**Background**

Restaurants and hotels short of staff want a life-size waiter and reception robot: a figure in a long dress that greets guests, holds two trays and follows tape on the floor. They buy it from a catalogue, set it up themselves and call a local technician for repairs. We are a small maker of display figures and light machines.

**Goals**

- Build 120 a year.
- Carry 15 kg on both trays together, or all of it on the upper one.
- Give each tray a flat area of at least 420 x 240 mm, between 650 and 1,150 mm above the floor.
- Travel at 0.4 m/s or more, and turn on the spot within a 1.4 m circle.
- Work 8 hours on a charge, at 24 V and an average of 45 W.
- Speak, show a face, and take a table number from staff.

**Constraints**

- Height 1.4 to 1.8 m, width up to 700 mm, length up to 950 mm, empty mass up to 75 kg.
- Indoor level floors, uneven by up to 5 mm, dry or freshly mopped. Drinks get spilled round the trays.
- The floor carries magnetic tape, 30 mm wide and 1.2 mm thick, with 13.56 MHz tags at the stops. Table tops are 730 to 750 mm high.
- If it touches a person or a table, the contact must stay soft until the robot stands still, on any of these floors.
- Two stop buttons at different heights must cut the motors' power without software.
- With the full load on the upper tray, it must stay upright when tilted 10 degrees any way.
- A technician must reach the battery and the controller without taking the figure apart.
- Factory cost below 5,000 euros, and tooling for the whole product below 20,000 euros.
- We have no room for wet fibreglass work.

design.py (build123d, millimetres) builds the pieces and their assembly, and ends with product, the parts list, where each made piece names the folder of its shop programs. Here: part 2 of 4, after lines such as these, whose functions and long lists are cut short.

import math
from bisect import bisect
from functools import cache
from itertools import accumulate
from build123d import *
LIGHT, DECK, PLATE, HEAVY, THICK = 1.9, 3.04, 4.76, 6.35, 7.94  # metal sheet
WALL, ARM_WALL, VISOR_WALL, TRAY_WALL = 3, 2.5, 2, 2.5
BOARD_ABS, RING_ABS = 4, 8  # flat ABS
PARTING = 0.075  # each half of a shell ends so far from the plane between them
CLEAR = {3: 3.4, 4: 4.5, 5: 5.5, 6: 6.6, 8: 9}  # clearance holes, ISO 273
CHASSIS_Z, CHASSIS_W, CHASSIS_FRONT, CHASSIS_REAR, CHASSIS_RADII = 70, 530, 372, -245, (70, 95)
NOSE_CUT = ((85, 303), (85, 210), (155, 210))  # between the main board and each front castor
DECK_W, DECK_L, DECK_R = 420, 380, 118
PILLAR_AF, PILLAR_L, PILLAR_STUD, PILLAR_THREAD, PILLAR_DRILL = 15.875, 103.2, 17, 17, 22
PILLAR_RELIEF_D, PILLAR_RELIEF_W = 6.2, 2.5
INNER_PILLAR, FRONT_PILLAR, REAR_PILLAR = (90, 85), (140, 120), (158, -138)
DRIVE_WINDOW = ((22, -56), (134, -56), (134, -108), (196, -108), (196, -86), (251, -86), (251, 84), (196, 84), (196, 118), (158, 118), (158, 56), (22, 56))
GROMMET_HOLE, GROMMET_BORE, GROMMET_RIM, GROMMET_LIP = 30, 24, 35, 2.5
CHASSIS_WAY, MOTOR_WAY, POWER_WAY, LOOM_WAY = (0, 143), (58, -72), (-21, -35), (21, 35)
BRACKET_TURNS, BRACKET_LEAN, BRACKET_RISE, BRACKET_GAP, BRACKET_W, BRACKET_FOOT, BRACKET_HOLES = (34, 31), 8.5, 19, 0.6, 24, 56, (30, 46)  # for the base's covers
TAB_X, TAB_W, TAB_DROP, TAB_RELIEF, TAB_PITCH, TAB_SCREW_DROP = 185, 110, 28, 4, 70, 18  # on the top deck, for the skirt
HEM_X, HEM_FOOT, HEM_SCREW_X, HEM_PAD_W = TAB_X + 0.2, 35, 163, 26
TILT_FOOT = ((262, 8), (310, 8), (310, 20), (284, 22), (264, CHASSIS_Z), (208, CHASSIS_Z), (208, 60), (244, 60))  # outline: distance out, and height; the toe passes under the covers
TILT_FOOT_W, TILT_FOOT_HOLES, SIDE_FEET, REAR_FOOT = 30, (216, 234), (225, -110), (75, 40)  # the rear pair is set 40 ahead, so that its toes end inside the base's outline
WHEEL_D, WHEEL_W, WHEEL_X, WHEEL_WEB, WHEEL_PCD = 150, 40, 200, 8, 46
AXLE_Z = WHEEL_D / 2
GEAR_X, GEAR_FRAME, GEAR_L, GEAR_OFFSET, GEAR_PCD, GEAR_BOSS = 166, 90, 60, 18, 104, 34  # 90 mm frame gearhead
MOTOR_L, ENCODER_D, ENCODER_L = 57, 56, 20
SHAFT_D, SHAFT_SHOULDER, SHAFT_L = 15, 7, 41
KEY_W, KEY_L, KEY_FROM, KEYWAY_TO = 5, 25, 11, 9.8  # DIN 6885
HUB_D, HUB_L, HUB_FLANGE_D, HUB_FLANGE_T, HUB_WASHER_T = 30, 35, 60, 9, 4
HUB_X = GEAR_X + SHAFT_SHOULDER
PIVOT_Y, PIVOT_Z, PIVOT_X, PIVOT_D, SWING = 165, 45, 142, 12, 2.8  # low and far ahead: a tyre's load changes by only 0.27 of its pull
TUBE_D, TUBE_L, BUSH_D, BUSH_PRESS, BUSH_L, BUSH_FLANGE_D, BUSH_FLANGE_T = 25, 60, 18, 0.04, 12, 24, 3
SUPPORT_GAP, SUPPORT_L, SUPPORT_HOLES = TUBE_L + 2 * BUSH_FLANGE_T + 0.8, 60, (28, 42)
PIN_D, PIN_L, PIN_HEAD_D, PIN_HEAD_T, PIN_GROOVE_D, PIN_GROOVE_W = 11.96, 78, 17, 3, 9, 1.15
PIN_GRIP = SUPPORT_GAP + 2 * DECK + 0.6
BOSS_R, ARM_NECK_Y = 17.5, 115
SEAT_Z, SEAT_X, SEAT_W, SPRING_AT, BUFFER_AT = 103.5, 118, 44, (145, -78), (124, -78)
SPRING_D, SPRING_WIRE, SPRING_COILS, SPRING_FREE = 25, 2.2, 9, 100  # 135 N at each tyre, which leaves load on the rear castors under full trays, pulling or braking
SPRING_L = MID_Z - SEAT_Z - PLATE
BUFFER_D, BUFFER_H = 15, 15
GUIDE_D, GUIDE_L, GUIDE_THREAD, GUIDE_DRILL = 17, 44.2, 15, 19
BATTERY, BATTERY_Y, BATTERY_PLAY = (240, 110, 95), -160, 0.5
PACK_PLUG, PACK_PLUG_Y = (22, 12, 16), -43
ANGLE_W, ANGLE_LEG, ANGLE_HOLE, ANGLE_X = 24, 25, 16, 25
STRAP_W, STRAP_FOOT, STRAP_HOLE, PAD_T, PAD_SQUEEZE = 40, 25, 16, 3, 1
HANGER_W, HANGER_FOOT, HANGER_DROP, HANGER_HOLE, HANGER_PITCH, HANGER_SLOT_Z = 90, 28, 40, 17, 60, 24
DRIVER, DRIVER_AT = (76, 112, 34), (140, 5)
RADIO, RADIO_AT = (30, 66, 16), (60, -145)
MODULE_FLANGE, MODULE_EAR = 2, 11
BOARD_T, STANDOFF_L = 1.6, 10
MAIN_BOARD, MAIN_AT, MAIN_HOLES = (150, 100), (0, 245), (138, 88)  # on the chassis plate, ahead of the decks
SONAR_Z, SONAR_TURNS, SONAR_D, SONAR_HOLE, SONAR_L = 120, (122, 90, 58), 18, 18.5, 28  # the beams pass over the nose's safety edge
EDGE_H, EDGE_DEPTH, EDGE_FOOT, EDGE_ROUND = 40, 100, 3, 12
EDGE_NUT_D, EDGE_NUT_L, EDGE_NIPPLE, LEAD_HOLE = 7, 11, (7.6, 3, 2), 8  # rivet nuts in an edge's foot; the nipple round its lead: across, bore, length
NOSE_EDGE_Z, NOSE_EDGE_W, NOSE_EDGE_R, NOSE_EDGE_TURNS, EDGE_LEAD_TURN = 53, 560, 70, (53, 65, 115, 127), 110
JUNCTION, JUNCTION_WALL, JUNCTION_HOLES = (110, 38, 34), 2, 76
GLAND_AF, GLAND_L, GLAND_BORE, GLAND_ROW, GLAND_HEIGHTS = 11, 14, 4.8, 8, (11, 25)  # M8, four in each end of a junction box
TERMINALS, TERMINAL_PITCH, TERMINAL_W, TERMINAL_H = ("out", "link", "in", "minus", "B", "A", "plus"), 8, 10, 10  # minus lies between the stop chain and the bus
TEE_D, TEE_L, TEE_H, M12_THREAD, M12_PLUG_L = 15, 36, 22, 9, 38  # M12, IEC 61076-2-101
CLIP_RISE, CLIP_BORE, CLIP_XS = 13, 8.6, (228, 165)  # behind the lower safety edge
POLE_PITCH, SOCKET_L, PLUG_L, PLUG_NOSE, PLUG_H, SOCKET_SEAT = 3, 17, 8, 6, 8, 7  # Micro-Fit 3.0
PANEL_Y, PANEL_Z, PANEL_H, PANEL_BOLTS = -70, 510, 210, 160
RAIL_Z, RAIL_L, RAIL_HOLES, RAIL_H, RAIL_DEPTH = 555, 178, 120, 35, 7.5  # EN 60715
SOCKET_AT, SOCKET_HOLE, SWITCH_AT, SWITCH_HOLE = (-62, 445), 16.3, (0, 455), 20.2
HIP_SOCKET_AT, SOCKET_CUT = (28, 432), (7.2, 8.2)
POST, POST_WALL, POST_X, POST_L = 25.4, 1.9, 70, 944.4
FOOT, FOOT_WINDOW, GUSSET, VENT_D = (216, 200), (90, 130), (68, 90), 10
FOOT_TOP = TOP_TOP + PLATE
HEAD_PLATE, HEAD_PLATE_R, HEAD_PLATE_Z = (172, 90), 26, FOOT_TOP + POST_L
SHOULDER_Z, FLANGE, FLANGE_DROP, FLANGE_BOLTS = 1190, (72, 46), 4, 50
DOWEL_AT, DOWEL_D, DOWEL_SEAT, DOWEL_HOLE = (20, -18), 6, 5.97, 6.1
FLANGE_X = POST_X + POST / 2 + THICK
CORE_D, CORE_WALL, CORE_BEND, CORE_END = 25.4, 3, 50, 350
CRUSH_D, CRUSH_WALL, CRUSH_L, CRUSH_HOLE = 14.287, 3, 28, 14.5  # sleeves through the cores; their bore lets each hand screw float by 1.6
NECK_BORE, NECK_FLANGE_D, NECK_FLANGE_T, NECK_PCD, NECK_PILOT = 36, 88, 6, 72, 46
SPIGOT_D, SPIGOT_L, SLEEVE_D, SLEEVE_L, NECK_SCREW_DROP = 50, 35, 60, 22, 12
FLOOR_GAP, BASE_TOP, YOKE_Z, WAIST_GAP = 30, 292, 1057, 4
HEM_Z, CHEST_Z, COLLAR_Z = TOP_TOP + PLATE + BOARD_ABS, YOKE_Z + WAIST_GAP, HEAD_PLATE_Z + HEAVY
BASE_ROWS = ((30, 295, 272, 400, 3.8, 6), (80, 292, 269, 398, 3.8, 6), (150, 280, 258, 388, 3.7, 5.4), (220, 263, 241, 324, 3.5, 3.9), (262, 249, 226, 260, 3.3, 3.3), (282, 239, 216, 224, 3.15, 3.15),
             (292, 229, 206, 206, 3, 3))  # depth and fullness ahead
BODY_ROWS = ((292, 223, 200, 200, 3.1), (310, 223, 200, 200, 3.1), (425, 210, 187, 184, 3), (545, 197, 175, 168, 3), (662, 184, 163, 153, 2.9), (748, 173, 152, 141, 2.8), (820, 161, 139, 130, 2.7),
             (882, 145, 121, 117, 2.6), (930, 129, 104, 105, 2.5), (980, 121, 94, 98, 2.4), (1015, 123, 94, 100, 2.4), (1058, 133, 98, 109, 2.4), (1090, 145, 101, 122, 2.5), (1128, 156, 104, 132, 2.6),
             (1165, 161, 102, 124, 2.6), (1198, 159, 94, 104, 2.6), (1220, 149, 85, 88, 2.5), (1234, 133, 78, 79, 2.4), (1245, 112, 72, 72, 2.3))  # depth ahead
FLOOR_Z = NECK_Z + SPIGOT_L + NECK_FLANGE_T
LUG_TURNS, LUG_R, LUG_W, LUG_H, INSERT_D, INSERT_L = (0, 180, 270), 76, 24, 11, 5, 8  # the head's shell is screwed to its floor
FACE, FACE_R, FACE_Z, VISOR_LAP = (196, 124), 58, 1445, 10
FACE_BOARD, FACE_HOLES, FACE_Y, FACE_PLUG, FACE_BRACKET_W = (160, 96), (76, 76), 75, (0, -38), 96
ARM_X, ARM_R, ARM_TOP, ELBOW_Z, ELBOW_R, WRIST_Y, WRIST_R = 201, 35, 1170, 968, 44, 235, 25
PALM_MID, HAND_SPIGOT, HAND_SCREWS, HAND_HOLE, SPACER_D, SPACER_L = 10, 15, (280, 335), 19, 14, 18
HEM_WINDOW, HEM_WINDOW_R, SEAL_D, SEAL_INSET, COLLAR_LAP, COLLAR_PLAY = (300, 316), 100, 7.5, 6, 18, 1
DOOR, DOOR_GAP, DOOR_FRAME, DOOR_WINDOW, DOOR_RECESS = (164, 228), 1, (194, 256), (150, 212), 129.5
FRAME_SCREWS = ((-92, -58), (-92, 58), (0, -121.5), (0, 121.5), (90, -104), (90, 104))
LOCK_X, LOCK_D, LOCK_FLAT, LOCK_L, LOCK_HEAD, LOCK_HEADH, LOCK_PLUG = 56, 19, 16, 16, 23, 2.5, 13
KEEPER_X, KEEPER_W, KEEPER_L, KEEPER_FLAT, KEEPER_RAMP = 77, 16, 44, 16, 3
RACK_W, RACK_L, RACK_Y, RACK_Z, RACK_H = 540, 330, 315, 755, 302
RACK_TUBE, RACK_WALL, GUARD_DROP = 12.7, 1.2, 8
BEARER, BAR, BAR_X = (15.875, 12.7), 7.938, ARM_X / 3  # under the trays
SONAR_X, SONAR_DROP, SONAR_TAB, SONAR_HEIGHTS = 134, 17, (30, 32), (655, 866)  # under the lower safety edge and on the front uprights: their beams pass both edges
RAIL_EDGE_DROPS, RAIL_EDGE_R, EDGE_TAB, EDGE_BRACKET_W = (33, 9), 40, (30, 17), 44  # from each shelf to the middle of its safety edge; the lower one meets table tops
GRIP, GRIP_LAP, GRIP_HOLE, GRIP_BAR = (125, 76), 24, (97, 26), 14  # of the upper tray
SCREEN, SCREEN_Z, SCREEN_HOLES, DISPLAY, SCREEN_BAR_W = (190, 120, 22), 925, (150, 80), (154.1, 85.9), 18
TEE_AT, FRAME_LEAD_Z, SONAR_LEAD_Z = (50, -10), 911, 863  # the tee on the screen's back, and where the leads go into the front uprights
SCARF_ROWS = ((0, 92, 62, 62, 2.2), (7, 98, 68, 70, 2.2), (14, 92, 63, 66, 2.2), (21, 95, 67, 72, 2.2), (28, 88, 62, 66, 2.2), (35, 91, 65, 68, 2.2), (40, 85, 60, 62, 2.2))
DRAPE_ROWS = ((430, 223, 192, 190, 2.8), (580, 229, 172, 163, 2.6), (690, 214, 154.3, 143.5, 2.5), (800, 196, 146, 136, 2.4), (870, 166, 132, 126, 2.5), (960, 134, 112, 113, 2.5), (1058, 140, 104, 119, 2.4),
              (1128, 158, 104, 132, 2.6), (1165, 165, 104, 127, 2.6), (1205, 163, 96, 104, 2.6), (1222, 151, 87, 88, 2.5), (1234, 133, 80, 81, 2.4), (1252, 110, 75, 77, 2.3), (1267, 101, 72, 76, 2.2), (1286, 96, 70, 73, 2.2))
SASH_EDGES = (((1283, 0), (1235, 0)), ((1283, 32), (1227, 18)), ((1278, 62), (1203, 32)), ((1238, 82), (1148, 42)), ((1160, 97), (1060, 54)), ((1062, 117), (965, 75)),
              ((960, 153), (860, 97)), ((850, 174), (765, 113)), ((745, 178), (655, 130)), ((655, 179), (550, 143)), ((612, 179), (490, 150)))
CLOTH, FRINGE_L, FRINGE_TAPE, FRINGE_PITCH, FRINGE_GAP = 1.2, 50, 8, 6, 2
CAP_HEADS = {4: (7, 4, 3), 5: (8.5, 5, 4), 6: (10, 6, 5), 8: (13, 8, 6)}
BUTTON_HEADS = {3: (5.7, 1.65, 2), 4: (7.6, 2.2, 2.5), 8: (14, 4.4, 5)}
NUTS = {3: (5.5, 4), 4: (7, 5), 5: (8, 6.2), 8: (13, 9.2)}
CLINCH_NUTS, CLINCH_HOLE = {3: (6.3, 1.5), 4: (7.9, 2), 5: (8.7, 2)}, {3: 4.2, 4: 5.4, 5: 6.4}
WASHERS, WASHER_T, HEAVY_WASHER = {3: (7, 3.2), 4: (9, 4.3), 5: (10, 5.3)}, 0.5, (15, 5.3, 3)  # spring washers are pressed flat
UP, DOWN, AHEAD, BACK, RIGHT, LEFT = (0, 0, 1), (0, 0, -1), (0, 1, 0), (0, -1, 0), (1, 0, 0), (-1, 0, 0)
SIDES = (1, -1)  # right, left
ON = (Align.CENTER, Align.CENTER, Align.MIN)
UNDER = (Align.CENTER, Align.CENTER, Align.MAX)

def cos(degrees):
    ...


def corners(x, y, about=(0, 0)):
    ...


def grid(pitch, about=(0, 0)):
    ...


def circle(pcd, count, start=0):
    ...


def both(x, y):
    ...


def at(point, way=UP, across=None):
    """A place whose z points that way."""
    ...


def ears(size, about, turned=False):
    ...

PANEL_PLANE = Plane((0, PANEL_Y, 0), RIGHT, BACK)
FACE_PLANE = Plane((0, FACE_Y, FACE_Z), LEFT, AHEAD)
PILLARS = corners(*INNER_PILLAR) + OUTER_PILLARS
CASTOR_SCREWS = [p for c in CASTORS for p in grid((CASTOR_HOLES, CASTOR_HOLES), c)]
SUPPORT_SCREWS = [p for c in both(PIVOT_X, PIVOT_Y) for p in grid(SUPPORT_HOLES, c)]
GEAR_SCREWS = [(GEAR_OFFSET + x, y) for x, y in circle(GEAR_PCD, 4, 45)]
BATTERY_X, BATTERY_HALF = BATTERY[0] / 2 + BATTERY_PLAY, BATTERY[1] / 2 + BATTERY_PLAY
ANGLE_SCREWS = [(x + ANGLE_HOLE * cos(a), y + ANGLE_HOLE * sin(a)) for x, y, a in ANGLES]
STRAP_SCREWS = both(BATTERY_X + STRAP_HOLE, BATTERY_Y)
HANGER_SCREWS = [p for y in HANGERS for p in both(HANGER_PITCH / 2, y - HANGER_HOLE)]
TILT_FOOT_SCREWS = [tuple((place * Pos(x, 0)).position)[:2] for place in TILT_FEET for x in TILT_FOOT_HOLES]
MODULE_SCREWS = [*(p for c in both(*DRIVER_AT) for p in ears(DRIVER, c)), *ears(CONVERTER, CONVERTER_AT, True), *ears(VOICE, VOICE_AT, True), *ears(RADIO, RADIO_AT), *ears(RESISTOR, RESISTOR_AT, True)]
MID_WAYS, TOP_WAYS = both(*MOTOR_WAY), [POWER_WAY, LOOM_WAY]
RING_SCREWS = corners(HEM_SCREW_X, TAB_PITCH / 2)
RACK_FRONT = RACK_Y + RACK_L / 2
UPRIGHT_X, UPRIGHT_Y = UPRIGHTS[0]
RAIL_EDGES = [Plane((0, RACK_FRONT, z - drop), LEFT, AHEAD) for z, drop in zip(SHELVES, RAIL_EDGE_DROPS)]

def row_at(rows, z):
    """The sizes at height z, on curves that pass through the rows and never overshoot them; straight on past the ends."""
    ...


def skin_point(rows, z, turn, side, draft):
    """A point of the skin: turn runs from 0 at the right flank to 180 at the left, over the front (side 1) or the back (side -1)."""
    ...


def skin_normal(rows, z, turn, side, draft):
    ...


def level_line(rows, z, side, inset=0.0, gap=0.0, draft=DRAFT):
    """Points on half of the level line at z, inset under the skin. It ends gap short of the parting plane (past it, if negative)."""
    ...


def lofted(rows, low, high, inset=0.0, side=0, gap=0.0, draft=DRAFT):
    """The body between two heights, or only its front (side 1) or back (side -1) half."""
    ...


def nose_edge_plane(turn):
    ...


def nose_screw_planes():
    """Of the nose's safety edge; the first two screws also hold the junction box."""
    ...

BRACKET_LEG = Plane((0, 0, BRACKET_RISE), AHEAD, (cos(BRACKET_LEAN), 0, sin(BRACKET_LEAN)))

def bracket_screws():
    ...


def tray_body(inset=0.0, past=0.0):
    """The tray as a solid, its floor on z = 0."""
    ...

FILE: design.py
def make_door_frame():
    with BuildPart() as frame:
        with BuildSketch():
            RectangleRounded(*DOOR_FRAME, 4)
            RectangleRounded(DOOR[0] + 2 * DOOR_GAP, DOOR[1] + 2 * DOOR_GAP, 3 + DOOR_GAP, mode=Mode.SUBTRACT)
            with Locations(*FRAME_SCREWS):
                Circle(CLEAR[3] / 2, mode=Mode.SUBTRACT)
        extrude(amount=LIGHT)
    return frame.part


def make_door():
    with BuildPart() as door:
        with BuildSketch() as lock_hole:
            with Locations((LOCK_X, 0)):
                Circle(LOCK_D / 2 + 0.1)
                Rectangle(2 * LOCK_D, LOCK_FLAT + 0.2, mode=Mode.INTERSECT)
        with BuildSketch():
            RectangleRounded(*DOOR, 3)
        extrude(amount=LIGHT)
        extrude(lock_hole.sketch, amount=LIGHT, mode=Mode.SUBTRACT)
    return door.part


def make_lock_keeper():  # bonded behind the skirt's wall with the door locked, so that the cam rides up a ramp and holds it without play
    high = LOCK_L - LIGHT - WALL
    with BuildPart() as keeper:
        with BuildSketch(Plane.YZ):
            Polygon((-KEEPER_L / 2, 0), (KEEPER_L / 2, 0), (KEEPER_L / 2, high - KEEPER_RAMP), (KEEPER_FLAT / 2, high), (-KEEPER_FLAT / 2, high), (-KEEPER_L / 2, high - KEEPER_RAMP), align=None)
        extrude(amount=KEEPER_W / 2, both=True)
    return keeper.part


def make_tray():
    with BuildPart() as tray:
        add(tray_body())
        add(tray_body(TRAY_WALL, 2), mode=Mode.SUBTRACT)
    return tray.part


def make_tray_grip():  # bonded inside an end of the upper tray; its hand hole stands above the guard
    top = GRIP[1] - GRIP_LAP
    with BuildPart() as grip:
        with BuildSketch() as outline:
            with Locations((0, top)):
                Rectangle(*GRIP, align=(Align.CENTER, Align.MAX))
            fillet(outline.vertices().group_by(Axis.Y)[-1], GRIP_BAR + GRIP_HOLE[1] / 2)
            fillet(outline.vertices().group_by(Axis.Y)[0], 8)
            with Locations((0, top - GRIP_BAR - GRIP_HOLE[1] / 2)):
                SlotOverall(*GRIP_HOLE, mode=Mode.SUBTRACT)
        extrude(amount=RING_ABS)
    return grip.part


def make_scarf():
    high = SCARF_ROWS[-1][0]
    with BuildPart() as scarf:
        add(lofted(SCARF_ROWS, 0, high, draft=0))
        add(lofted(tuple((z, *(size - CLOTH for size in sizes), n) for z, *sizes, n in SCARF_ROWS), CLOTH, high + 1, draft=0), mode=Mode.SUBTRACT)
        Cylinder(NECK_FLANGE_D / 2 + 2 * CLOTH, high, align=ON)
        Hole(NECK_FLANGE_D / 2 + CLOTH)
    return scarf.part


def make_sash():
    rows = tuple((k, *upper, *lower) for k, (upper, lower) in enumerate(SASH_EDGES))
    count = 6 * (len(rows) - 1) + 2
    spots = []
    for step in range(-count, count + 1):
        _, z0, turn0, z1, turn1 = row_at(rows, abs(step) / 6)
        spots.append([(DRAPE_ROWS, z0 + (z1 - z0) * k / 14, turn0 + (turn1 - turn0) * k / 14, 1 if step > 0 else -1, 0) for k in range(15)])
    across = lambda line, lift: Edge.make_spline([Vector(skin_point(*p)) + Vector(*skin_normal(*p)) * lift for p in line], parameters=list(range(len(line))))
    inner, outer = (Shell.make_loft([Wire([across(line, lift)]) for line in spots]).face() for lift in (0, CLOTH))
    top = SASH_EDGES[-1][0][0]
    _, tip_y, tip_z = skin_point(DRAPE_ROWS, *SASH_EDGES[-1][1], 1, 0)
    with BuildPart() as sash:
        add(Solid(Shell([inner, outer, *(Face.make_surface_from_curves(a, b) for a, b in zip(inner.edges(), outer.edges()))])))
        with BuildSketch(Plane.YZ):  # both ends are cut on the slant
            Polygon((0, top), *both(-2 * tip_y, 2 * tip_z - top), align=None)
        extrude(amount=CHASSIS_W, dir=LEFT, mode=Mode.SUBTRACT)
    return sash.part


def make_sash_fringe():  # sewn round both pointed ends of the sash, where they meet at the hip
    corners_behind = SASH_EDGES[-2][1], SASH_EDGES[-1][1], SASH_EDGES[-1][0]
    hem = [skin_point(DRAPE_ROWS, z, turn, side, 0)[1:] for side in SIDES[::-1] for z, turn in corners_behind[::-side]]
    low, high = DRAPE_ROWS[0][0], SASH_EDGES[-2][0][0]
    band = lambda below, above: Polygon(*[(y, z - below) for y, z in hem], *[(y, z + above) for y, z in hem[::-1]], align=None)
    with BuildPart() as fringe:
        add(lofted(DRAPE_ROWS, low, high, -3 * CLOTH, draft=0))
        add(lofted(DRAPE_ROWS, low - 2, high + 2, -CLOTH - PARTING, draft=0), mode=Mode.SUBTRACT)
        with BuildSketch(Plane.YZ):
            add(band(FRINGE_L, 0))
            with Locations((0, low)), GridLocations(FRINGE_PITCH, 0, 2 * round(-hem[0][0] / FRINGE_PITCH), 1):
                Rectangle(FRINGE_GAP, high, mode=Mode.SUBTRACT)
            add(band(FRINGE_TAPE / 2, FRINGE_TAPE))
        extrude(amount=-CHASSIS_W, mode=Mode.INTERSECT)
    return fringe.part



def sheet_section(thickness, *points):
    """The section of a bent sheet whose middle runs through the points, with its corners bent at a radius of one thickness."""
    path = [Vector(*p) for p in points]
    ways = [(b - a).normalized() for a, b in zip(path, path[1:])]
    lefts = [Vector(-w.Y, w.X) * (thickness / 2) for w in ways]
    shifts = [lefts[0], *((a + b) / (1 + a.normalized().dot(b.normalized())) for a, b in zip(lefts, lefts[1:])), lefts[-1]]
    with BuildSketch() as section:
        with BuildLine():
            Polyline(*(p + s for p, s in zip(path, shifts)), *[p - s for p, s in zip(path, shifts)][::-1], close=True)
        make_face()
        for p, s, a, b in zip(path[1:], shifts[1:], ways, ways[1:]):
            inside = s * a.cross(b).Z
            fillet(section.vertices().sort_by_distance(p + inside)[0], thickness)
            fillet(section.vertices().sort_by_distance(p - inside)[0], 2 * thickness)
    return section.sketch


def holes(d, places):
    """Round holes for a sketch."""
    return [Face(Wire.make_circle(d / 2, Plane((*p, 0)))) for p in places]


def make_chassis_plate():
    with BuildPart() as plate:
        with BuildSketch() as outline:
            with Locations((0, CHASSIS_REAR)):
                Rectangle(CHASSIS_W, CHASSIS_FRONT - CHASSIS_REAR, align=(Align.CENTER, Align.MIN))
            for end, radius in zip((-1, 0), CHASSIS_RADII):
                fillet(outline.vertices().group_by(Axis.Y)[end], radius)
            for side in SIDES:
                with BuildSketch(mode=Mode.SUBTRACT) as window:
                    Polygon(*[(side * x, y) for x, y in DRIVE_WINDOW[::side]], align=None)
                    fillet(window.vertices(), 6)
            with BuildSketch(mode=Mode.SUBTRACT) as cut:
                half = [*NOSE_CUT, (NOSE_CUT[-1][0], CHASSIS_FRONT + 30)]
                Polygon(*half, *[(-x, y) for x, y in half[::-1]], align=None)
                fillet(cut.vertices(), 15)
            fillet([v for v in outline.vertices().group_by(Axis.Y)[-1] if abs(v.X) < NOSE_CUT[-1][0] + 1], 8)
            add(holes(CLEAR[8], PILLARS) + holes(GROMMET_HOLE, [CHASSIS_WAY]), mode=Mode.SUBTRACT)
            add(holes(6, CASTOR_SCREWS + SUPPORT_SCREWS + ANGLE_SCREWS + STRAP_SCREWS + HANGER_SCREWS + TILT_FOOT_SCREWS + bracket_screws()), mode=Mode.SUBTRACT)
            add(holes(4, both(*BUFFER_AT)) + holes(3, grid(MAIN_HOLES, MAIN_AT)), mode=Mode.SUBTRACT)
        extrude(outline.sketch, amount=HEAVY)
    return plate.part


def make_cover_bracket():
    middle = BRACKET_LEG.offset(-DECK / 2)
    corner, top = (middle.from_local_coords((0, y)) for y in ((DECK / 2 - middle.origin.Z) / cos(BRACKET_LEAN), 8))
    with BuildPart() as bracket:
        with BuildSketch(Plane.XZ):
            add(sheet_section(DECK, (-BRACKET_FOOT, DECK / 2), (corner.X, corner.Z), (top.X, top.Z)))
        extrude(amount=BRACKET_W / 2, both=True)
        with Locations(*[(-x, 0) for x in BRACKET_HOLES]):
            Hole(CLEAR[6] / 2)
        with Locations(BRACKET_LEG):
            Hole(CLINCH_HOLE[4] / 2, 2 * DECK)
    return bracket.part


def make_tilt_foot():  # just clear of the floor; it catches the figure when a push tips it over its castors
    with BuildPart() as foot:
        with BuildSketch(Plane.XZ) as outline:
            Polygon(*TILT_FOOT, align=None)
            fillet(outline.vertices().sort_by_distance(TILT_FOOT[-1])[0], 4)
        extrude(amount=TILT_FOOT_W / 2, both=True)
        fillet(foot.edges().filter_by(Axis.Z).group_by(Axis.X)[-1], 8)
        with Locations(*[(x, 0, CHASSIS_Z) for x in TILT_FOOT_HOLES]):
            Hole(CLEAR[6] / 2)
    return foot.part


def deck(ways, *more):
    with BuildPart() as plate:
        with BuildSketch():
            RectangleRounded(DECK_W, DECK_L, DECK_R)
            add([*holes(CLEAR[8], PILLARS), *holes(GROMMET_HOLE, ways), *more], mode=Mode.SUBTRACT)
        extrude(amount=DECK)
    return plate.part


def make_middle_deck():
    return deck(MID_WAYS, *holes(CLEAR[5], both(*SPRING_AT)), *holes(CLINCH_HOLE[4], MODULE_SCREWS))


def make_top_deck():  # a tab at each flank takes the skirt's screws, from outside
    root = TAB_X - 2 * DECK - TAB_RELIEF
    with BuildPart() as plate:
        add(deck(TOP_WAYS, *holes(CLEAR[8], RING_SCREWS)))
        with BuildSketch():
            with Locations(*both(root + DECK_W / 4, 0)):
                RectangleRounded(DECK_W / 2, TAB_W + 2 * TAB_RELIEF, TAB_RELIEF / 2)
        extrude(amount=DECK, mode=Mode.SUBTRACT)
        with BuildSketch(Plane.XZ):
            for s in SIDES:
                add(sheet_section(DECK, (s * (root - 1), DECK / 2), (s * (TAB_X - DECK / 2), DECK / 2), (s * (TAB_X - DECK / 2), DECK - TAB_DROP)))
        extrude(amount=TAB_W / 2, both=True)
        fillet(plate.edges().filter_by(Axis.X).group_by(Axis.Z)[0], 5)
        with Locations(*[at((0, s * TAB_PITCH / 2, DECK - TAB_SCREW_DROP), RIGHT) for s in SIDES]):
            Hole(CLINCH_HOLE[5] / 2)
    return plate.part


def make_hem_bracket():  # its foot lies on the top deck, and sets the skirt's height
    with BuildPart() as bracket:
        with BuildSketch(Plane.XZ):
            add(sheet_section(PLATE, (-HEM_FOOT, PLATE / 2), (PLATE / 2, PLATE / 2), (PLATE / 2, -TAB_DROP)))
        extrude(amount=TAB_W / 2, both=True)
        fillet(bracket.edges().filter_by(Axis.X).group_by(Axis.Z)[0] + bracket.edges().filter_by(Axis.Z).group_by(Axis.X)[0], 5)
        with Locations(*[(HEM_SCREW_X - HEM_X, s * TAB_PITCH / 2) for s in SIDES]):
            Hole(2.5)
        with Locations(*[at((0, s * TAB_PITCH / 2, -TAB_SCREW_DROP), RIGHT) for s in SIDES]):
            Hole(CLEAR[6] / 2)
    return bracket.part


def make_pillar():  # M8 stud below, M8 thread above
    with BuildPart() as pillar:
        with BuildSketch():
            RegularPolygon(PILLAR_AF / 2, 6, major_radius=False)
        extrude(amount=PILLAR_L)
        Cylinder(4, PILLAR_STUD, align=UNDER)
        chamfer(pillar.edges().sort_by(Axis.Z)[0], 1)
        with BuildSketch():
            Circle(4)
            Circle(PILLAR_RELIEF_D / 2, mode=Mode.SUBTRACT)
        extrude(amount=-PILLAR_RELIEF_W, mode=Mode.SUBTRACT)
        with Locations((0, 0, PILLAR_L)):
            Cylinder(4, PILLAR_THREAD, align=UNDER, mode=Mode.SUBTRACT)
            Cylinder(3.4, PILLAR_DRILL, align=UNDER, mode=Mode.SUBTRACT)
    return pillar.part


def make_right_swing_arm():
    half, z, y = GEAR_FRAME / 2 + 3, AXLE_Z + GEAR_OFFSET, SPRING_AT[1]
    bend_z, neck = SEAT_Z - PLATE, (ARM_NECK_Y, PIVOT_Z + BOSS_R)
    with BuildPart() as arm:
        with BuildSketch(Plane.YZ.offset(GEAR_X)) as side:
            Polygon((-half, z - half), (half, PIVOT_Z - BOSS_R), (PIVOT_Y, PIVOT_Z - BOSS_R), (PIVOT_Y, PIVOT_Z + BOSS_R), neck, (half, z + half), (-half, z + half), (-half, bend_z - 8),
                    (y + SEAT_W / 2, bend_z - 8), (y + SEAT_W / 2, bend_z), (y - SEAT_W / 2, bend_z), (y - SEAT_W / 2, AXLE_Z), align=None)
            fillet([v for v in side.vertices() if abs(v.X) == half and abs(v.Y - z) == half or v.Y == AXLE_Z], 5)
            fillet([v for v in side.vertices() if abs(v.Y - bend_z + 8) < 0.01], 3)
            fillet(side.vertices().sort_by_distance(neck)[0], 12)
            with Locations((PIVOT_Y, PIVOT_Z)):
                Circle(BOSS_R)
            add(holes(TUBE_D + 0.3, [(PIVOT_Y, PIVOT_Z)]) + holes(GEAR_BOSS + 0.4, [(0, AXLE_Z)]) + holes(CLEAR[6], [(b, AXLE_Z + a) for a, b in GEAR_SCREWS]), mode=Mode.SUBTRACT)
        extrude(amount=PLATE)
        with BuildSketch(Plane.XZ.offset(-y)):  # the spring's seat
            add(sheet_section(PLATE, (GEAR_X + PLATE / 2, bend_z - 2), (GEAR_X + PLATE / 2, SEAT_Z + PLATE / 2), (SEAT_X, SEAT_Z + PLATE / 2)))
        extrude(amount=SEAT_W / 2, both=True)
        with Locations((*SPRING_AT, SEAT_Z)):
            Cylinder(2, PLATE, align=ON, mode=Mode.SUBTRACT)
    return arm.part


def make_left_swing_arm():
    return mirror(make_right_swing_arm(), Plane.YZ)


def make_pivot_tube():
    with BuildPart() as tube:
        Cylinder(TUBE_D / 2, TUBE_L)
        Hole(BUSH_D / 2)
        chamfer(tube.edges().filter_by(GeomType.CIRCLE), 0.5)
    return tube.part


def make_pivot_support():  # it hangs under the chassis plate
    x, top = (SUPPORT_GAP + DECK) / 2, CHASSIS_Z - PIVOT_Z
    with BuildPart() as support:
        with BuildSketch(Plane.XZ):
            add(sheet_section(DECK, (-x, top + 16), (-x, DECK / 2), (x, DECK / 2), (x, top + 16)))
        extrude(amount=SUPPORT_L / 2, both=True)
        fillet(support.edges().filter_by(Axis.X).group_by(Axis.Z)[-1], 12)
        with Locations(at((0, 0, top), RIGHT)):
            Hole(PIVOT_D / 2)
        with Locations(*grid(SUPPORT_HOLES)):
            Hole(CLEAR[6] / 2)
    return support.part


def make_pivot_pin():
    with BuildPart() as pin:
        Cylinder(PIN_HEAD_D / 2, PIN_HEAD_T, align=ON)
        Cylinder(PIN_D / 2, PIN_L, align=UNDER)
        chamfer(pin.edges().sort_by(Axis.Z)[0], 1)
        with BuildSketch(Plane.XY.offset(-PIN_GRIP)):  # for a DIN 6799 clip
            Circle(PIN_D)
            Circle(PIN_GROOVE_D / 2, mode=Mode.SUBTRACT)
        extrude(amount=-PIN_GROOVE_W, mode=Mode.SUBTRACT)
    return pin.part


HUB_SEAT = WHEEL_X - HUB_X


def make_wheel_hub():
    with BuildPart() as hub:
        Cylinder(HUB_D / 2, HUB_L, align=ON)
        with Locations((0, 0, HUB_SEAT)):
            Cylinder(HUB_FLANGE_D / 2, HUB_FLANGE_T, align=UNDER)
        Hole(SHAFT_D / 2)
        ends = hub.edges().filter_by(GeomType.CIRCLE).group_by(Axis.Z)
        chamfer(ends[0] + ends[-1], 0.5)
        Box(KEYWAY_TO, KEY_W, HUB_L, align=(Align.MIN, Align.CENTER, Align.MIN), mode=Mode.SUBTRACT)
        with Locations(*circle(WHEEL_PCD, 4, 45)):
            Hole(3)
    return hub.part


def make_wheel_spring():
    with BuildPart() as spring:
        Cylinder(SPRING_D / 2, SPRING_L, align=ON)
        Hole(SPRING_D / 2 - SPRING_WIRE)
    return spring.part


def make_spring_guide():  # hangs from the middle deck; its end is the upper stop
    with BuildPart() as guide:
        Cylinder(GUIDE_D / 2, GUIDE_L, align=UNDER)
        chamfer(guide.edges().sort_by(Axis.Z)[0], 1)
        Cylinder(2.5, GUIDE_THREAD, align=UNDER, mode=Mode.SUBTRACT)
        Cylinder(2.1, GUIDE_DRILL, align=UNDER, mode=Mode.SUBTRACT)
    return guide.part


def make_battery_angle():
    with BuildPart() as angle:
        with BuildSketch(Plane.XZ):
            add(sheet_section(LIGHT, (LIGHT / 2, ANGLE_LEG), (LIGHT / 2, LIGHT / 2), (ANGLE_LEG, LIGHT / 2)))
        extrude(amount=ANGLE_W / 2, both=True)
        fillet(angle.edges().filter_by(Axis.X).group_by(Axis.Z)[-1] + angle.edges().filter_by(Axis.Z).group_by(Axis.X)[-1], 4)
        with Locations((ANGLE_HOLE, 0)):
            Hole(CLEAR[6] / 2)
    return angle.part


STRAP_H = BATTERY[2] + PAD_T - PAD_SQUEEZE


def make_battery_strap():  # it stays in place: with the two rear angles off, the pack slides out backward
    x, foot, top = BATTERY_X + LIGHT / 2, BATTERY_X + STRAP_FOOT, STRAP_H + LIGHT / 2
    with BuildPart() as strap:
        with BuildSketch(Plane.XZ):
            add(sheet_section(LIGHT, (-foot, LIGHT / 2), (-x, LIGHT / 2), (-x, top), (x, top), (x, LIGHT / 2), (foot, LIGHT / 2)))
        extrude(amount=STRAP_W / 2, both=True)
        with Locations(*both(BATTERY_X + STRAP_HOLE, 0)):
            Hole(CLEAR[6] / 2)
    return strap.part


def make_battery_pad():
    with BuildPart() as pad:
        with BuildSketch():
            RectangleRounded(BATTERY[0] - 16, STRAP_W, 3)
        extrude(amount=PAD_T)
    return pad.part


def make_sensor_hanger():  # its slots set the sensor's height
    with BuildPart() as hanger:
        with BuildSketch(Plane.YZ):
            add(sheet_section(LIGHT, (-HANGER_FOOT, -LIGHT / 2), (-LIGHT / 2, -LIGHT / 2), (-LIGHT / 2, -HANGER_DROP)))
        extrude(amount=HANGER_W / 2, both=True)
        fillet(hanger.edges().filter_by(Axis.Y).group_by(Axis.Z)[0] + hanger.edges().filter_by(Axis.Z).group_by(Axis.Y)[0], 4)
        with Locations(*both(HANGER_PITCH / 2, -HANGER_HOLE)):
            Hole(CLEAR[6] / 2)
        with BuildSketch(Plane.XZ):
            with Locations(*both(HANGER_PITCH / 2, -HANGER_SLOT_Z)):
                SlotCenterToCenter(14, CLEAR[4], rotation=90)
        extrude(amount=LIGHT, mode=Mode.SUBTRACT)
    return hanger.part


def make_mast_foot():
    with BuildPart() as foot:
        with BuildSketch():
            RectangleRounded(*FOOT, 15)
            RectangleRounded(*FOOT_WINDOW, 15, mode=Mode.SUBTRACT)
            add(holes(CLEAR[8], corners(*INNER_PILLAR)) + holes(VENT_D, both(POST_X, 0)), mode=Mode.SUBTRACT)
        extrude(amount=PLATE)
    return foot.part


def square_tube(size, wall, length):
    with BuildPart() as tube:
        with BuildSketch():
            RectangleRounded(size, size, 1.5 * wall)
            RectangleRounded(size - 2 * wall, size - 2 * wall, 0.5 * wall, mode=Mode.SUBTRACT)
        extrude(amount=length)
    return tube.part


PANEL_BOLT_Z = [PANEL_Z + s * PANEL_BOLTS / 2 for s in SIDES]
CROSSBAR_L = 2 * POST_X - POST


def make_mast_post():
    with BuildPart() as post:
        add(square_tube(POST, POST_WALL, POST_L))
        with Locations(*[at((0, 0, z - FOOT_TOP), RIGHT) for z in PANEL_BOLT_Z]):
            Hole(CLEAR[5] / 2)
    return post.part


def make_crossbar():
    with BuildPart() as bar:
        add(square_tube(POST, POST_WALL, CROSSBAR_L))
        with Locations(at((0, 0, CROSSBAR_L / 2), RIGHT)):  # vent
            Hole(2)
    return bar.part


def make_mast_gusset():
    with BuildPart() as gusset:
        with BuildSketch():
            Polygon((0, 0), (GUSSET[0], 0), (GUSSET[0], 8), (8, GUSSET[1]), (0, GUSSET[1]), align=None)
        extrude(amount=PLATE)
    return gusset.part


def make_mast_top():
    with BuildPart() as top:
        with BuildSketch():
            RectangleRounded(*HEAD_PLATE, HEAD_PLATE_R)
            add(holes(NECK_BORE, [(0, 0)]) + holes(5, circle(NECK_PCD, 3)) + holes(VENT_D, both(POST_X, 0)), mode=Mode.SUBTRACT)
        extrude(amount=HEAVY)
    return top.part


def flange_plate(*openings):
    with BuildPart() as plate:
        with BuildSketch():
            with Locations((0, -FLANGE_DROP)):
                RectangleRounded(*FLANGE, 10)
            add(list(openings), mode=Mode.SUBTRACT)
        extrude(amount=THICK)
    return plate.part


def make_shoulder_plate():
    return flange_plate(*holes(8, both(FLANGE_BOLTS / 2, 0)), *holes(DOWEL_SEAT, both(*DOWEL_AT)))


def make_arm_flange():  # the core is socketed in it; two dowels clock it
    return flange_plate(*holes(CLEAR[8], both(FLANGE_BOLTS / 2, 0)), *holes(DOWEL_HOLE, both(*DOWEL_AT)), *holes(CORE_D + 0.3, [(0, 0)]))


CORE_START = FLANGE_X + 1


def arm_core(side):
    with BuildPart() as core:
        with BuildLine() as path:
            FilletPolyline((side * CORE_START, 0, SHOULDER_Z), (side * ARM_X, 0, SHOULDER_Z), (side * ARM_X, 0, ELBOW_Z), (side * ARM_X, CORE_END, ELBOW_Z), radius=CORE_BEND)
        with BuildSketch(Plane((side * CORE_START, 0, SHOULDER_Z), AHEAD, (side, 0, 0))):
            Circle(CORE_D / 2)
            Circle(CORE_D / 2 - CORE_WALL, mode=Mode.SUBTRACT)
        sweep(path=path.wire())
        with Locations(*[(side * ARM_X, y, ELBOW_Z) for y in HAND_SCREWS]):
            Cylinder(CRUSH_HOLE / 2, 2 * CORE_D, mode=Mode.SUBTRACT)
    return core.part


def make_right_arm_core():
    return arm_core(1)


def make_left_arm_core():
    return arm_core(-1)


def make_crush_sleeve():  # welded through an arm's core: flat seats for a hand screw's washer and spacer
    with BuildPart() as sleeve:
        Cylinder(CRUSH_D / 2, CRUSH_L, align=ON)
        Hole(CRUSH_D / 2 - CRUSH_WALL)
    return sleeve.part


def make_neck_spigot():
    with BuildPart() as spigot:
        Cylinder(NECK_FLANGE_D / 2, NECK_FLANGE_T, align=ON)
        Cylinder(SPIGOT_D / 2 - 0.05, SPIGOT_L, align=ON)
        Cylinder(NECK_PILOT / 2, BOARD_ABS - 0.5, align=UNDER)
        rims = spigot.edges().filter_by(GeomType.CIRCLE).sort_by(Axis.Z)
        chamfer([rims[0], rims[-1]], 1)
        Hole(NECK_BORE / 2)
        with Locations(*circle(NECK_PCD, 3)):
            Hole(CLEAR[5] / 2)
        with Locations(*[at((x, y, SPIGOT_L - NECK_SCREW_DROP), (x, y, 0)) for x, y in circle(SPIGOT_D, 3, 60)]):
            Hole(2, 10)
    return spigot.part


def make_neck():  # its origin is the shoulder that stands on the spigot
    with BuildPart() as neck:
        Cylinder(NECK_FLANGE_D / 2, NECK_FLANGE_T, align=ON)
        Cylinder(SLEEVE_D / 2, SLEEVE_L, align=UNDER)
        Cylinder(SPIGOT_D / 2, SLEEVE_L, align=UNDER, mode=Mode.SUBTRACT)
        chamfer(neck.edges().filter_by(GeomType.CIRCLE).group_by(Axis.Z)[0], 0.8)
        Hole(NECK_BORE / 2)
        with Locations(*[(x, y, NECK_FLANGE_T) for x, y in circle(NECK_PCD, 3, 90)]):
            Hole(2.5, NECK_FLANGE_T)
        with Locations(*[at((x, y, -NECK_SCREW_DROP), (x, y, 0)) for x, y in circle(SLEEVE_D, 3, 60)]):
            Hole(CLEAR[4] / 2, 10)
    return neck.part


FACE_FOOT_Z = FLOOR_Z + BOARD_ABS

def make_face_bracket():
    y, z = FACE_Y - LIGHT / 2, FACE_FOOT_Z + LIGHT / 2
    with BuildPart() as bracket:
        with BuildSketch(Plane.YZ):
            add(sheet_section(LIGHT, (-NECK_FLANGE_D / 2, z), (y, z), (y, FACE_Z + FACE_BOARD[1] / 2)))
        extrude(amount=FACE_BRACKET_W / 2, both=True)
        fillet(bracket.edges().filter_by(Axis.Y).group_by(Axis.Z)[-1] + bracket.edges().filter_by(Axis.Z).group_by(Axis.Y)[0], 6)
        with BuildSketch(Plane.XY.offset(FACE_FOOT_Z)):
            Rectangle(*SOCKET_CUT)
            add(holes(CLEAR[5], circle(NECK_PCD, 3, 90)))
        with BuildSketch(FACE_PLANE):
            add(holes(CLINCH_HOLE[3], grid(FACE_HOLES)))
            with Locations((0, -68)):  # for the plug
                RectangleRounded(50, 96, 12)
        extrude(amount=LIGHT, both=True, mode=Mode.SUBTRACT)
    return bracket.part


PANEL_X = POST_X + POST / 2 + 0.2


def make_switch_panel():
    x, y = PANEL_X + LIGHT / 2, PANEL_Y + LIGHT / 2
    with BuildPart() as panel:
        with BuildSketch(Plane.XY.offset(PANEL_Z)):
            add(sheet_section(LIGHT, (-x, POST / 2), (-x, y), (x, y), (x, POST / 2)))
        extrude(amount=PANEL_H / 2, both=True)
        fillet(panel.edges().filter_by(Axis.X).group_by(Axis.Y)[-1], 5)
        with Locations(*[at((0, 0, z), RIGHT) for z in PANEL_BOLT_Z]):
            Hole(CLEAR[5] / 2)
        with BuildSketch(PANEL_PLANE):
            add(holes(CLEAR[4], both(RAIL_HOLES / 2, RAIL_Z)) + holes(SOCKET_HOLE, [SOCKET_AT]) + holes(SWITCH_HOLE, [SWITCH_AT]))
            with Locations(HIP_SOCKET_AT):
                Rectangle(*SOCKET_CUT)
        extrude(amount=-LIGHT, mode=Mode.SUBTRACT)
    return panel.part


def bare_board(size, pitch):
    with BuildPart() as board:
        with BuildSketch():
            RectangleRounded(*size, 3)
            add(holes(3.2, grid(pitch)), mode=Mode.SUBTRACT)
        extrude(amount=BOARD_T)
    return board.part


def make_main_board():
    return bare_board(MAIN_BOARD, MAIN_HOLES)


def make_face_board():
    return bare_board(FACE_BOARD, FACE_HOLES)


# ======== Tray frame

RAIL_LENGTH, SIDE_LENGTH = RACK_W - 2 * RACK_TUBE, RACK_L - 2 * RACK_TUBE


def make_frame_upright():
    return square_tube(RACK_TUBE, RACK_WALL, RACK_H)


def front_upright(*entries):
    """The leads run down inside it. entries: the height of each hole, and the way that it faces."""
    with BuildPart() as upright:
        add(make_frame_upright())
        with Locations(*[at((0, 0, z - RACK_Z), way) for z, way in entries]):
            Cylinder(LEAD_HOLE / 2, RACK_TUBE, align=ON, mode=Mode.SUBTRACT)
    return upright.part


RIGHT_ENTRIES, LEFT_ENTRIES = ((SONAR_LEAD_Z, BACK), (FRAME_LEAD_Z, BACK)), ((SONAR_LEAD_Z, BACK), (RAIL_EDGES[1].origin.Z, AHEAD))


def make_right_front_upright():
    return front_upright(*RIGHT_ENTRIES)


def make_left_front_upright():
    return front_upright(*LEFT_ENTRIES)


def make_frame_rail():
    return square_tube(RACK_TUBE, RACK_WALL, RAIL_LENGTH)


def make_side_rail():
    return square_tube(RACK_TUBE, RACK_WALL, SIDE_LENGTH)


def make_tray_bearer():  # under the upper rails, screwed to a hand
    with BuildPart() as bearer:
        Box(BEARER[0], RACK_L, BEARER[1], align=ON)
        with Locations(*[(0, y - RACK_Y) for y in HAND_SCREWS]):
            Hole(2.5)
    return bearer.part


def make_shelf_bar():
    with BuildPart() as bar:
        Box(BAR, BAR, RACK_L, align=ON)
    return bar.part


def make_sensor_tab():
    with BuildPart() as tab:
        with BuildSketch() as outline:
            with Locations((0, SONAR_DROP)):
                Rectangle(*SONAR_TAB, align=(Align.CENTER, Align.MAX))
            fillet(outline.vertices().group_by(Axis.Y)[0], 10)
            Circle(SONAR_HOLE / 2, mode=Mode.SUBTRACT)
        extrude(amount=LIGHT)
    return tab.part


def make_edge_tab():  # under the upper front rail, for its safety edge
    with BuildPart() as tab:
        with BuildSketch() as outline:
            with Locations((0, RAIL_EDGE_DROPS[1])):
                Rectangle(*EDGE_TAB, align=(Align.CENTER, Align.MAX))
            fillet(outline.vertices().group_by(Axis.Y)[0], 6)
            Circle(CLEAR[5] / 2, mode=Mode.SUBTRACT)
        extrude(amount=DECK)
    return tab.part


def make_edge_bracket():  # under the lower front rail: it backs the safety edge at table height, and carries a sensor below it
    top, sonar, half = RAIL_EDGE_DROPS[0], SONAR_HEIGHTS[0] - RAIL_EDGES[0].origin.Z, SONAR_TAB[0] / 2
    with BuildPart() as bracket:
        with BuildSketch() as outline:
            Polygon((-half, sonar - half), (half, sonar - half), (EDGE_BRACKET_W / 2, top), (-EDGE_BRACKET_W / 2, top), align=None)
            fillet(outline.vertices().group_by(Axis.Y)[0], 12)
            add(holes(CLEAR[5], [(0, 0)]) + holes(SONAR_HOLE, [(0, sonar)]), mode=Mode.SUBTRACT)
        extrude(amount=DECK)
    return bracket.part


def round_tube(length):
    with BuildPart() as guard:
        Cylinder(RACK_TUBE / 2, length, align=ON)
        Hole(RACK_TUBE / 2 - RACK_WALL)
    return guard.part


def make_long_guard():
    return round_tube(RAIL_LENGTH)


def make_short_guard():
    return round_tube(SIDE_LENGTH)


def make_screen_bar():
    with BuildPart() as bar:
        with BuildSketch():
            RectangleRounded(RACK_L - RACK_TUBE, SCREEN_BAR_W, 2)
            add(holes(CLEAR[4], both(SCREEN_HOLES[0] / 2, 0)), mode=Mode.SUBTRACT)
        extrude(amount=DECK)
    return bar.part


# ======== Bought parts, modelled simply

def key_socket(across, z):
    with BuildPart() as socket:
        with BuildSketch(Plane.XY.offset(z)):
            RegularPolygon(across / 2, 6, major_radius=False)
        extrude(amount=-0.55 * across)
    return socket.part


@cache
def make_cap_screw(d, length):  # ISO 4762
    head, high, key = CAP_HEADS[d]
    with BuildPart() as screw:
        Cylinder(head / 2, high, align=ON)
        Cylinder(d / 2, length, align=UNDER)
        rims = screw.edges().filter_by(GeomType.CIRCLE).sort_by(Axis.Z)
        chamfer([rims[0], rims[-1]], min(0.1 * d, 0.6))
        add(key_socket(key, high), mode=Mode.SUBTRACT)
    return screw.part


@cache
def make_button_screw(d, length):  # ISO 7380
    head, high, key = BUTTON_HEADS[d]
    with BuildPart() as screw:
        with BuildSketch(Plane.XZ):
            with BuildLine():
                Polyline((0.4 * d, high), (0, high), (0, -length), (d / 2, -length), (d / 2, 0), (head / 2, 0), (head / 2, 0.15 * high))
                RadiusArc((0.4 * d, high), (head / 2, 0.15 * high), 0.8 * head)
            make_face()
        revolve(axis=Axis.Z)
        add(key_socket(key, high), mode=Mode.SUBTRACT)
    return screw.part


def make_tapping_screw(d=2.9, length=13):  # ISO 7049
    with BuildPart() as screw:
        Cylinder(5.5 / 2, 2.4, align=ON)
        fillet(screw.edges().sort_by(Axis.Z)[-1], 1)
        Cylinder(d / 2, length - 2.3, align=UNDER)
        with Locations((0, 0, -length)):
            Cone(0.3, d / 2, 2.3, align=ON)
    return screw.part


@cache
def hexagon(across, high, bore):
    with BuildPart() as nut:
        with BuildSketch():
            RegularPolygon(across / 2, 6, major_radius=False)
            Circle(bore / 2, mode=Mode.SUBTRACT)
        extrude(amount=high)
    return nut.part


def make_nut(d):  # ISO 10511
    return hexagon(*NUTS[d], d)


@cache
def make_clinch_nut(d):
    body, high = CLINCH_NUTS[d]
    with BuildPart() as nut:
        Cylinder(body / 2, high, align=ON)
        Cylinder(CLINCH_HOLE[d] / 2, 0.9, align=UNDER)
        Hole(d / 2)
    return nut.part


def make_insert():
    with BuildPart() as insert:
        Cylinder(INSERT_D / 2, INSERT_L, align=UNDER)
        Hole(2)
    return insert.part


@cache
def make_ring(outside, bore, high):  # washers and sleeves
    with BuildPart() as ring:
        Cylinder(outside / 2, high, align=ON)
        Hole(bore / 2)
    return ring.part


def make_washer(d):  # ISO 7089 for M3, DIN 137 above
    return make_ring(*WASHERS[d], WASHER_T)


def make_clip():  # DIN 6799, 9
    with BuildPart() as clip:
        Cylinder(18.5 / 2, 1.1, align=ON)
        Hole(PIN_GROOVE_D / 2)
        Box(10, 7.6, 1.1, align=(Align.MIN, Align.CENTER, Align.MIN), mode=Mode.SUBTRACT)
    return clip.part


def make_dowel():  # ISO 2338
    with BuildPart() as dowel:
        Cylinder(DOWEL_D / 2, 14, align=ON)
        chamfer(dowel.edges().filter_by(GeomType.CIRCLE), 0.6)
    return dowel.part


def make_standoff():
    with BuildPart() as standoff:
        with BuildSketch():
            RegularPolygon(5.5 / 2, 6, major_radius=False)
        extrude(amount=STANDOFF_L)
        Cylinder(1.5, 5, align=UNDER)
        with Locations((0, 0, STANDOFF_L)):
            Hole(1.5, 7)
    return standoff.part


def make_grommet(panel, hole=GROMMET_HOLE, bore=GROMMET_BORE, rim=GROMMET_RIM, lip=GROMMET_LIP):
    with BuildPart() as grommet:
        Cylinder(hole / 2, panel, align=ON)
        with Locations((0, 0, -lip), (0, 0, panel)):
            Cylinder(rim / 2, lip, align=ON)
        Hole(bore / 2)
        rims = grommet.edges().filter_by(GeomType.CIRCLE).group_by(Axis.Z)
        fillet(rims[0] + rims[-1], 0.6 * lip)
    return grommet.part


def make_buffer():
    with BuildPart() as buffer:
        Cylinder(BUFFER_D / 2, BUFFER_H, align=ON)
        fillet(buffer.edges().sort_by(Axis.Z)[-1], 1.5)
        Cylinder(2, 10, align=UNDER)
    return buffer.part


def make_bush():
    with BuildPart() as bush:
        Cylinder(BUSH_FLANGE_D / 2, BUSH_FLANGE_T, align=ON)
        Cylinder((BUSH_D + BUSH_PRESS) / 2, BUSH_L - BUSH_FLANGE_T, align=UNDER)
        Hole(PIVOT_D / 2 + 0.01)
        chamfer(bush.edges().filter_by(GeomType.CIRCLE).group_by(Axis.Z)[0], 0.4)
    return bush.part


def make_gearhead():  # its flange on z = 0, the output shaft along z
    with BuildPart() as gearhead:
        with BuildSketch():
            with Locations((GEAR_OFFSET, 0)):
                RectangleRounded(GEAR_FRAME, GEAR_FRAME, 7)
        extrude(amount=-GEAR_L)
        Cylinder(GEAR_BOSS / 2, 4, align=ON)
        Cylinder(8.55, 80, mode=Mode.SUBTRACT)
        with Locations(*GEAR_SCREWS):
            Hole(3, 16)
    return gearhead.part


def make_motor():
    with BuildPart() as motor:
        with BuildSketch(Plane.XY.offset(-GEAR_L)):
            with Locations((GEAR_OFFSET, 0)):
                RectangleRounded(GEAR_FRAME, GEAR_FRAME, 7)
        extrude(amount=-10)
        with Locations((GEAR_OFFSET, 0, -GEAR_L)):
            Cylinder(GEAR_FRAME / 2 - 1, MOTOR_L, align=UNDER)
            chamfer(motor.edges().sort_by(Axis.Z)[0], 4)
            with Locations((GEAR_FRAME / 2 - 2, 0, -MOTOR_L / 2)):  # lead outlet
                Box(12, 18, 18)
    return motor.part


def make_encoder():
    with BuildPart() as encoder:
        with Locations((GEAR_OFFSET, 0, -GEAR_L - MOTOR_L)):
            Cylinder(ENCODER_D / 2, ENCODER_L, align=UNDER)
            fillet(encoder.edges().sort_by(Axis.Z)[0], 3)
    return encoder.part


def key_outline(height):
    with BuildPart() as key:
        with BuildSketch(Plane((SHAFT_D / 2 - 3, 0, KEY_FROM + KEY_L / 2), UP, RIGHT)):
            SlotOverall(KEY_L, KEY_W)
        extrude(amount=height)
    return key.part


def make_output_shaft():
    with BuildPart() as shaft:
        Cylinder(SHAFT_D / 2 - 0.01, SHAFT_L, align=ON)
        chamfer(shaft.edges().sort_by(Axis.Z)[-1], 0.5)
        with Locations((0, 0, SHAFT_SHOULDER)):
            Cylinder(8.5, SHAFT_SHOULDER + 39.9, align=UNDER)
        add(key_outline(4), mode=Mode.SUBTRACT)
        with Locations((0, 0, SHAFT_L)):
            Hole(3, 16)
    return shaft.part


def make_key():  # DIN 6885 A
    return key_outline(KEY_W)


def make_wheel_centre():  # its origin is the face that seats on the hub
    with BuildPart() as centre:
        Cylinder(WHEEL_D / 2 - 12, WHEEL_W)
        with Locations((0, 0, WHEEL_WEB), at((0, 0, 0), DOWN)):
            Cylinder(WHEEL_D / 2 - 18, WHEEL_W, align=ON, mode=Mode.SUBTRACT)
        Hole(HUB_D / 2 + 0.05)
        with Locations(*circle(WHEEL_PCD, 4, 45)):
            Hole(CLEAR[6] / 2)
        with Locations(*circle(88, 8)):
            Hole(9)
    return centre.part


def make_wheel_tyre():
    with BuildPart() as tyre:
        Cylinder(WHEEL_D / 2, WHEEL_W)
        fillet(tyre.edges().filter_by(GeomType.CIRCLE), 5)
        Hole(WHEEL_D / 2 - 12)
    return tyre.part


def make_battery():
    with BuildPart() as battery:
        Box(*BATTERY, align=ON)
        fillet(battery.edges(), 4)
        with Locations((0, PACK_PLUG_Y, BATTERY[2])):  # keyed plug, behind the middle deck
            Box(*PACK_PLUG, align=ON)
    return battery.part


def make_hung_sensor(size, z):  # its back on y = 0, with two M4 threads
    with BuildPart() as sensor:
        with Locations((0, size[1] / 2, z)):
            Box(*size, align=ON)
        fillet(sensor.edges().filter_by(Axis.Y), 3)
        with Locations(*[at((x, 0, CHASSIS_Z - HANGER_SLOT_Z), BACK) for x, _ in both(HANGER_PITCH / 2, 0)]):
            Hole(2, 10)
    return sensor.part


def make_module(size, fins=0):  # a cased unit with two fixing ears, long along y
    width, length, high = size
    with BuildPart() as module:
        with BuildSketch():
            RectangleRounded(width, length, 4)
            add(holes(CLEAR[4], ears(size, (0, 0))), mode=Mode.SUBTRACT)
        extrude(amount=MODULE_FLANGE)
        with BuildSketch():
            RectangleRounded(width, length - 2 * MODULE_EAR, 2)
        extrude(amount=high)
        if fins:
            with Locations((0, 0, high)), GridLocations(width / (fins + 1), 0, fins, 1):
                Box(4, length, 12, mode=Mode.SUBTRACT)
    return module.part


DRIVER_TERMINALS = {"plus": -38, "minus": -28, "motor": -16, "encoder": -2, "logic": 10, "signal": 22}


def make_driver():
    with BuildPart() as driver:
        add(make_module(DRIVER, 8))
        with Locations(*[(-DRIVER[0] / 2, y, 10) for y in DRIVER_TERMINALS.values()]):  # plug-in terminals
            Box(16, 9, 12)
    return driver.part


def make_radio():
    with BuildPart() as radio:
        add(make_module(RADIO))
        with Locations((9, -14, RADIO[2])):  # aerial
            Cylinder(4, 50, align=ON)
    return radio.part


def make_sonar():
    with BuildPart() as sonar:
        Cylinder(12, 2.5, align=ON)
        chamfer(sonar.edges().sort_by(Axis.Z)[-1], 1)
        Cylinder(SONAR_D / 2, SONAR_L, align=UNDER)
        with Locations((0, 0, 2.5)):
            Hole(7, 0.6)
    return sonar.part


def edge_cushion(width, depth, radius):
    """The foam of a safety edge: its tip at z = EDGE_DEPTH, its height along y."""
    with BuildPart() as cushion:
        with Locations((0, 0, EDGE_DEPTH)):
            Box(width, EDGE_H, depth, align=UNDER)
        fillet(cushion.edges().filter_by(Axis.Y).group_by(Axis.Z)[-1], radius)
        rims = [edge for k in (0, -1) for edge in cushion.faces().sort_by(Axis.Y)[k].edges().sort_by(Axis.Z)[1:]]
        fillet(rims, EDGE_ROUND)
    return cushion.part


RAIL_EDGE_NUTS = both(SONAR_X, 0) + both(JUNCTION_HOLES / 2, 0)


def make_rail_edge():
    with BuildPart() as edge:
        add(edge_cushion(RACK_W, EDGE_DEPTH - EDGE_FOOT, RAIL_EDGE_R))
        with Locations(*RAIL_EDGE_NUTS):
            Cylinder(EDGE_NUT_D / 2, EDGE_NUT_L, align=ON, mode=Mode.SUBTRACT)
    return edge.part


def make_rail_edge_foot():  # its back on z = 0; the lead leaves in line with the left upright
    with BuildPart() as foot:
        with BuildSketch():
            RectangleRounded(RACK_W, EDGE_H, EDGE_ROUND)
        extrude(amount=EDGE_FOOT)
        with Locations(*RAIL_EDGE_NUTS):
            Cylinder(EDGE_NUT_D / 2, EDGE_NUT_L, align=ON)
            Hole(2)
        with Locations((UPRIGHT_X, 0, -EDGE_NIPPLE[2])):
            add(make_ring(*EDGE_NIPPLE))
    return foot.part


NOSE_EDGE_SPAN = NOSE_EDGE_Z - EDGE_H / 2, NOSE_EDGE_Z + EDGE_H / 2


def make_nose_edge():  # moulded to the nose cover's outline
    low, high = NOSE_EDGE_SPAN
    with BuildPart() as edge:
        with Locations(Plane(nose_edge_plane(90).origin, LEFT, AHEAD)):
            add(edge_cushion(NOSE_EDGE_W, 2 * EDGE_DEPTH, NOSE_EDGE_R))
        add(lofted(BASE_ROWS, low - 2, high + 2, -EDGE_FOOT, 1, -2, 0), mode=Mode.SUBTRACT)
        with Locations(*nose_screw_planes()):
            Cylinder(EDGE_NUT_D / 2, EDGE_NUT_L, align=ON, mode=Mode.SUBTRACT)
    return edge.part


def make_nose_edge_foot():
    low, high = NOSE_EDGE_SPAN
    across, bore, length = EDGE_NIPPLE
    with BuildPart() as foot:
        add(lofted(BASE_ROWS, low, high, -EDGE_FOOT, 1, draft=0))
        with Locations(*nose_screw_planes()):
            Cylinder(EDGE_NUT_D / 2, EDGE_NUT_L, align=ON)
        add(lofted(BASE_ROWS, low - 2, high + 2, -PARTING, 1, -2, 0), mode=Mode.SUBTRACT)
        Box(NOSE_EDGE_W - 2 * EDGE_ROUND, 2 * RACK_FRONT, BASE_TOP, align=ON, mode=Mode.INTERSECT)
        with Locations(*nose_screw_planes()):
            Cylinder(2, 3 * EDGE_NUT_L, mode=Mode.SUBTRACT)
        with Locations(nose_edge_plane(EDGE_LEAD_TURN).offset(-length)):
            add(make_ring(across, bore, length + EDGE_FOOT / 2))
    return foot.part


def gland_plane(end, row, tier):
    """On a junction box. end: 1 right, -1 left; row: 1 upper, -1 lower; tier: 0 near the floor, 1 near the lid."""
    return Plane((end * JUNCTION[0] / 2, row * GLAND_ROW, GLAND_HEIGHTS[tier]), AHEAD, (end, 0, 0))


def terminal_x(name):
    return TERMINAL_PITCH * (TERMINALS.index(name) - (len(TERMINALS) - 1) / 2)


def make_junction_box():  # with its glands and its terminal strip; the spare glands' plugs are left out
    long, wide, high = JUNCTION
    glands = [gland_plane(end, row, tier) for end in SIDES for row in SIDES for tier in (0, 1)]
    with BuildPart() as box:
        with BuildSketch():
            RectangleRounded(long, wide, 2 * JUNCTION_WALL)
        extrude(amount=high)
        with BuildSketch(Plane.XY.offset(JUNCTION_WALL)):
            RectangleRounded(long - 2 * JUNCTION_WALL, wide - 2 * JUNCTION_WALL, JUNCTION_WALL)
        extrude(amount=high, mode=Mode.SUBTRACT)
        with Locations(*glands):
            Cylinder(4, GLAND_L, align=ON)
            with Locations((0, 0, 0), (0, 0, GLAND_L / 2)):
                add(hexagon(GLAND_AF, 5, GLAND_BORE))
            Cylinder(GLAND_BORE / 2, 2 * GLAND_L, mode=Mode.SUBTRACT)
        with Locations(*[(terminal_x(name), 0, JUNCTION_WALL) for name in TERMINALS]):
            Box(TERMINAL_PITCH - 1, TERMINAL_W, TERMINAL_H, align=ON)
        with Locations(*both(JUNCTION_HOLES / 2, 0)):
            Hole(CLEAR[4] / 2)
    return box.part


def make_junction_lid():  # its sealing rim snaps into the box
    long, wide, high = JUNCTION
    with BuildPart() as lid:
        with BuildSketch(Plane.XY.offset(high)):
            RectangleRounded(long, wide, 2 * JUNCTION_WALL)
        extrude(amount=JUNCTION_WALL)
        with BuildSketch(Plane.XY.offset(high)):
            RectangleRounded(long - 2 * JUNCTION_WALL, wide - 2 * JUNCTION_WALL, JUNCTION_WALL)
            Rectangle(long - 4 * JUNCTION_WALL, wide - 4 * JUNCTION_WALL, mode=Mode.SUBTRACT)
        extrude(amount=-3)
    return lid.part


def make_bus_tee():  # its stem screws onto the screen's socket; both ports are drawn male
    with BuildPart() as tee:
        Cylinder(TEE_D / 2, TEE_H - TEE_D / 2, align=ON)
        with Locations((0, 0, TEE_H)):
            Box(TEE_L, TEE_D + 1, TEE_D)
            Cylinder(6, TEE_L + 2 * M12_THREAD, rotation=(0, 90, 0))
        Cylinder(6, M12_THREAD + 1, align=ON, mode=Mode.SUBTRACT)
    return tee.part


def make_sealed_plug():  # moulded on its lead; its mouth on z = 0
    with BuildPart() as plug:
        Cylinder(TEE_D / 2, M12_PLUG_L - 12, align=ON)
        with Locations((0, 0, M12_PLUG_L)):
            Cone(TEE_D / 2 - 1, 4, 12, align=UNDER)
        Cylinder(6, M12_THREAD + 1, align=ON, mode=Mode.SUBTRACT)
    return plug.part


def make_lead_clip():  # its pad on z = 0, the leads along x
    with BuildPart() as clip:
        Box(19, 19, 2, align=ON)
        with BuildSketch(Plane.YZ):
            Rectangle(4, CLIP_RISE, align=(Align.CENTER, Align.MIN))
            with Locations((0, CLIP_RISE)):
                Circle(CLIP_BORE / 2 + 1.2)
                Circle(CLIP_BORE / 2, mode=Mode.SUBTRACT)
                Rectangle(1, CLIP_BORE, align=(Align.CENTER, Align.MIN), mode=Mode.SUBTRACT)
        extrude(amount=4, both=True)
    return clip.part


def make_hem_seal():  # rolled into the gap under the hem once the covers are on, and pulled out before they come off; drawn before it is squeezed
    with BuildPart() as seal:
        with BuildLine() as path:
            Spline(*[(x, y, 0) for side in SIDES for x, y, _ in level_line(BODY_ROWS, HEM_Z, side, SEAL_INSET)[::side][1::2]], periodic=True)
        with BuildSketch(Plane(path.line @ 0, UP, path.line % 0)):
            Circle(SEAL_D / 2)
        sweep(path=path.wire())
    return seal.part


def plug_nose(poles, play=0.0):
    """The keyed section of a plug's nose."""
    with BuildSketch() as nose:
        Rectangle(POLE_PITCH * poles / 2 + play, 2 * POLE_PITCH - 0.5 + play)
        with Locations((POLE_PITCH * poles / 4, POLE_PITCH / 2)):
            Rectangle(1.6 + play, 1 + play)
    return nose.sketch


def socket_width(poles):
    return POLE_PITCH * poles / 2 + 4
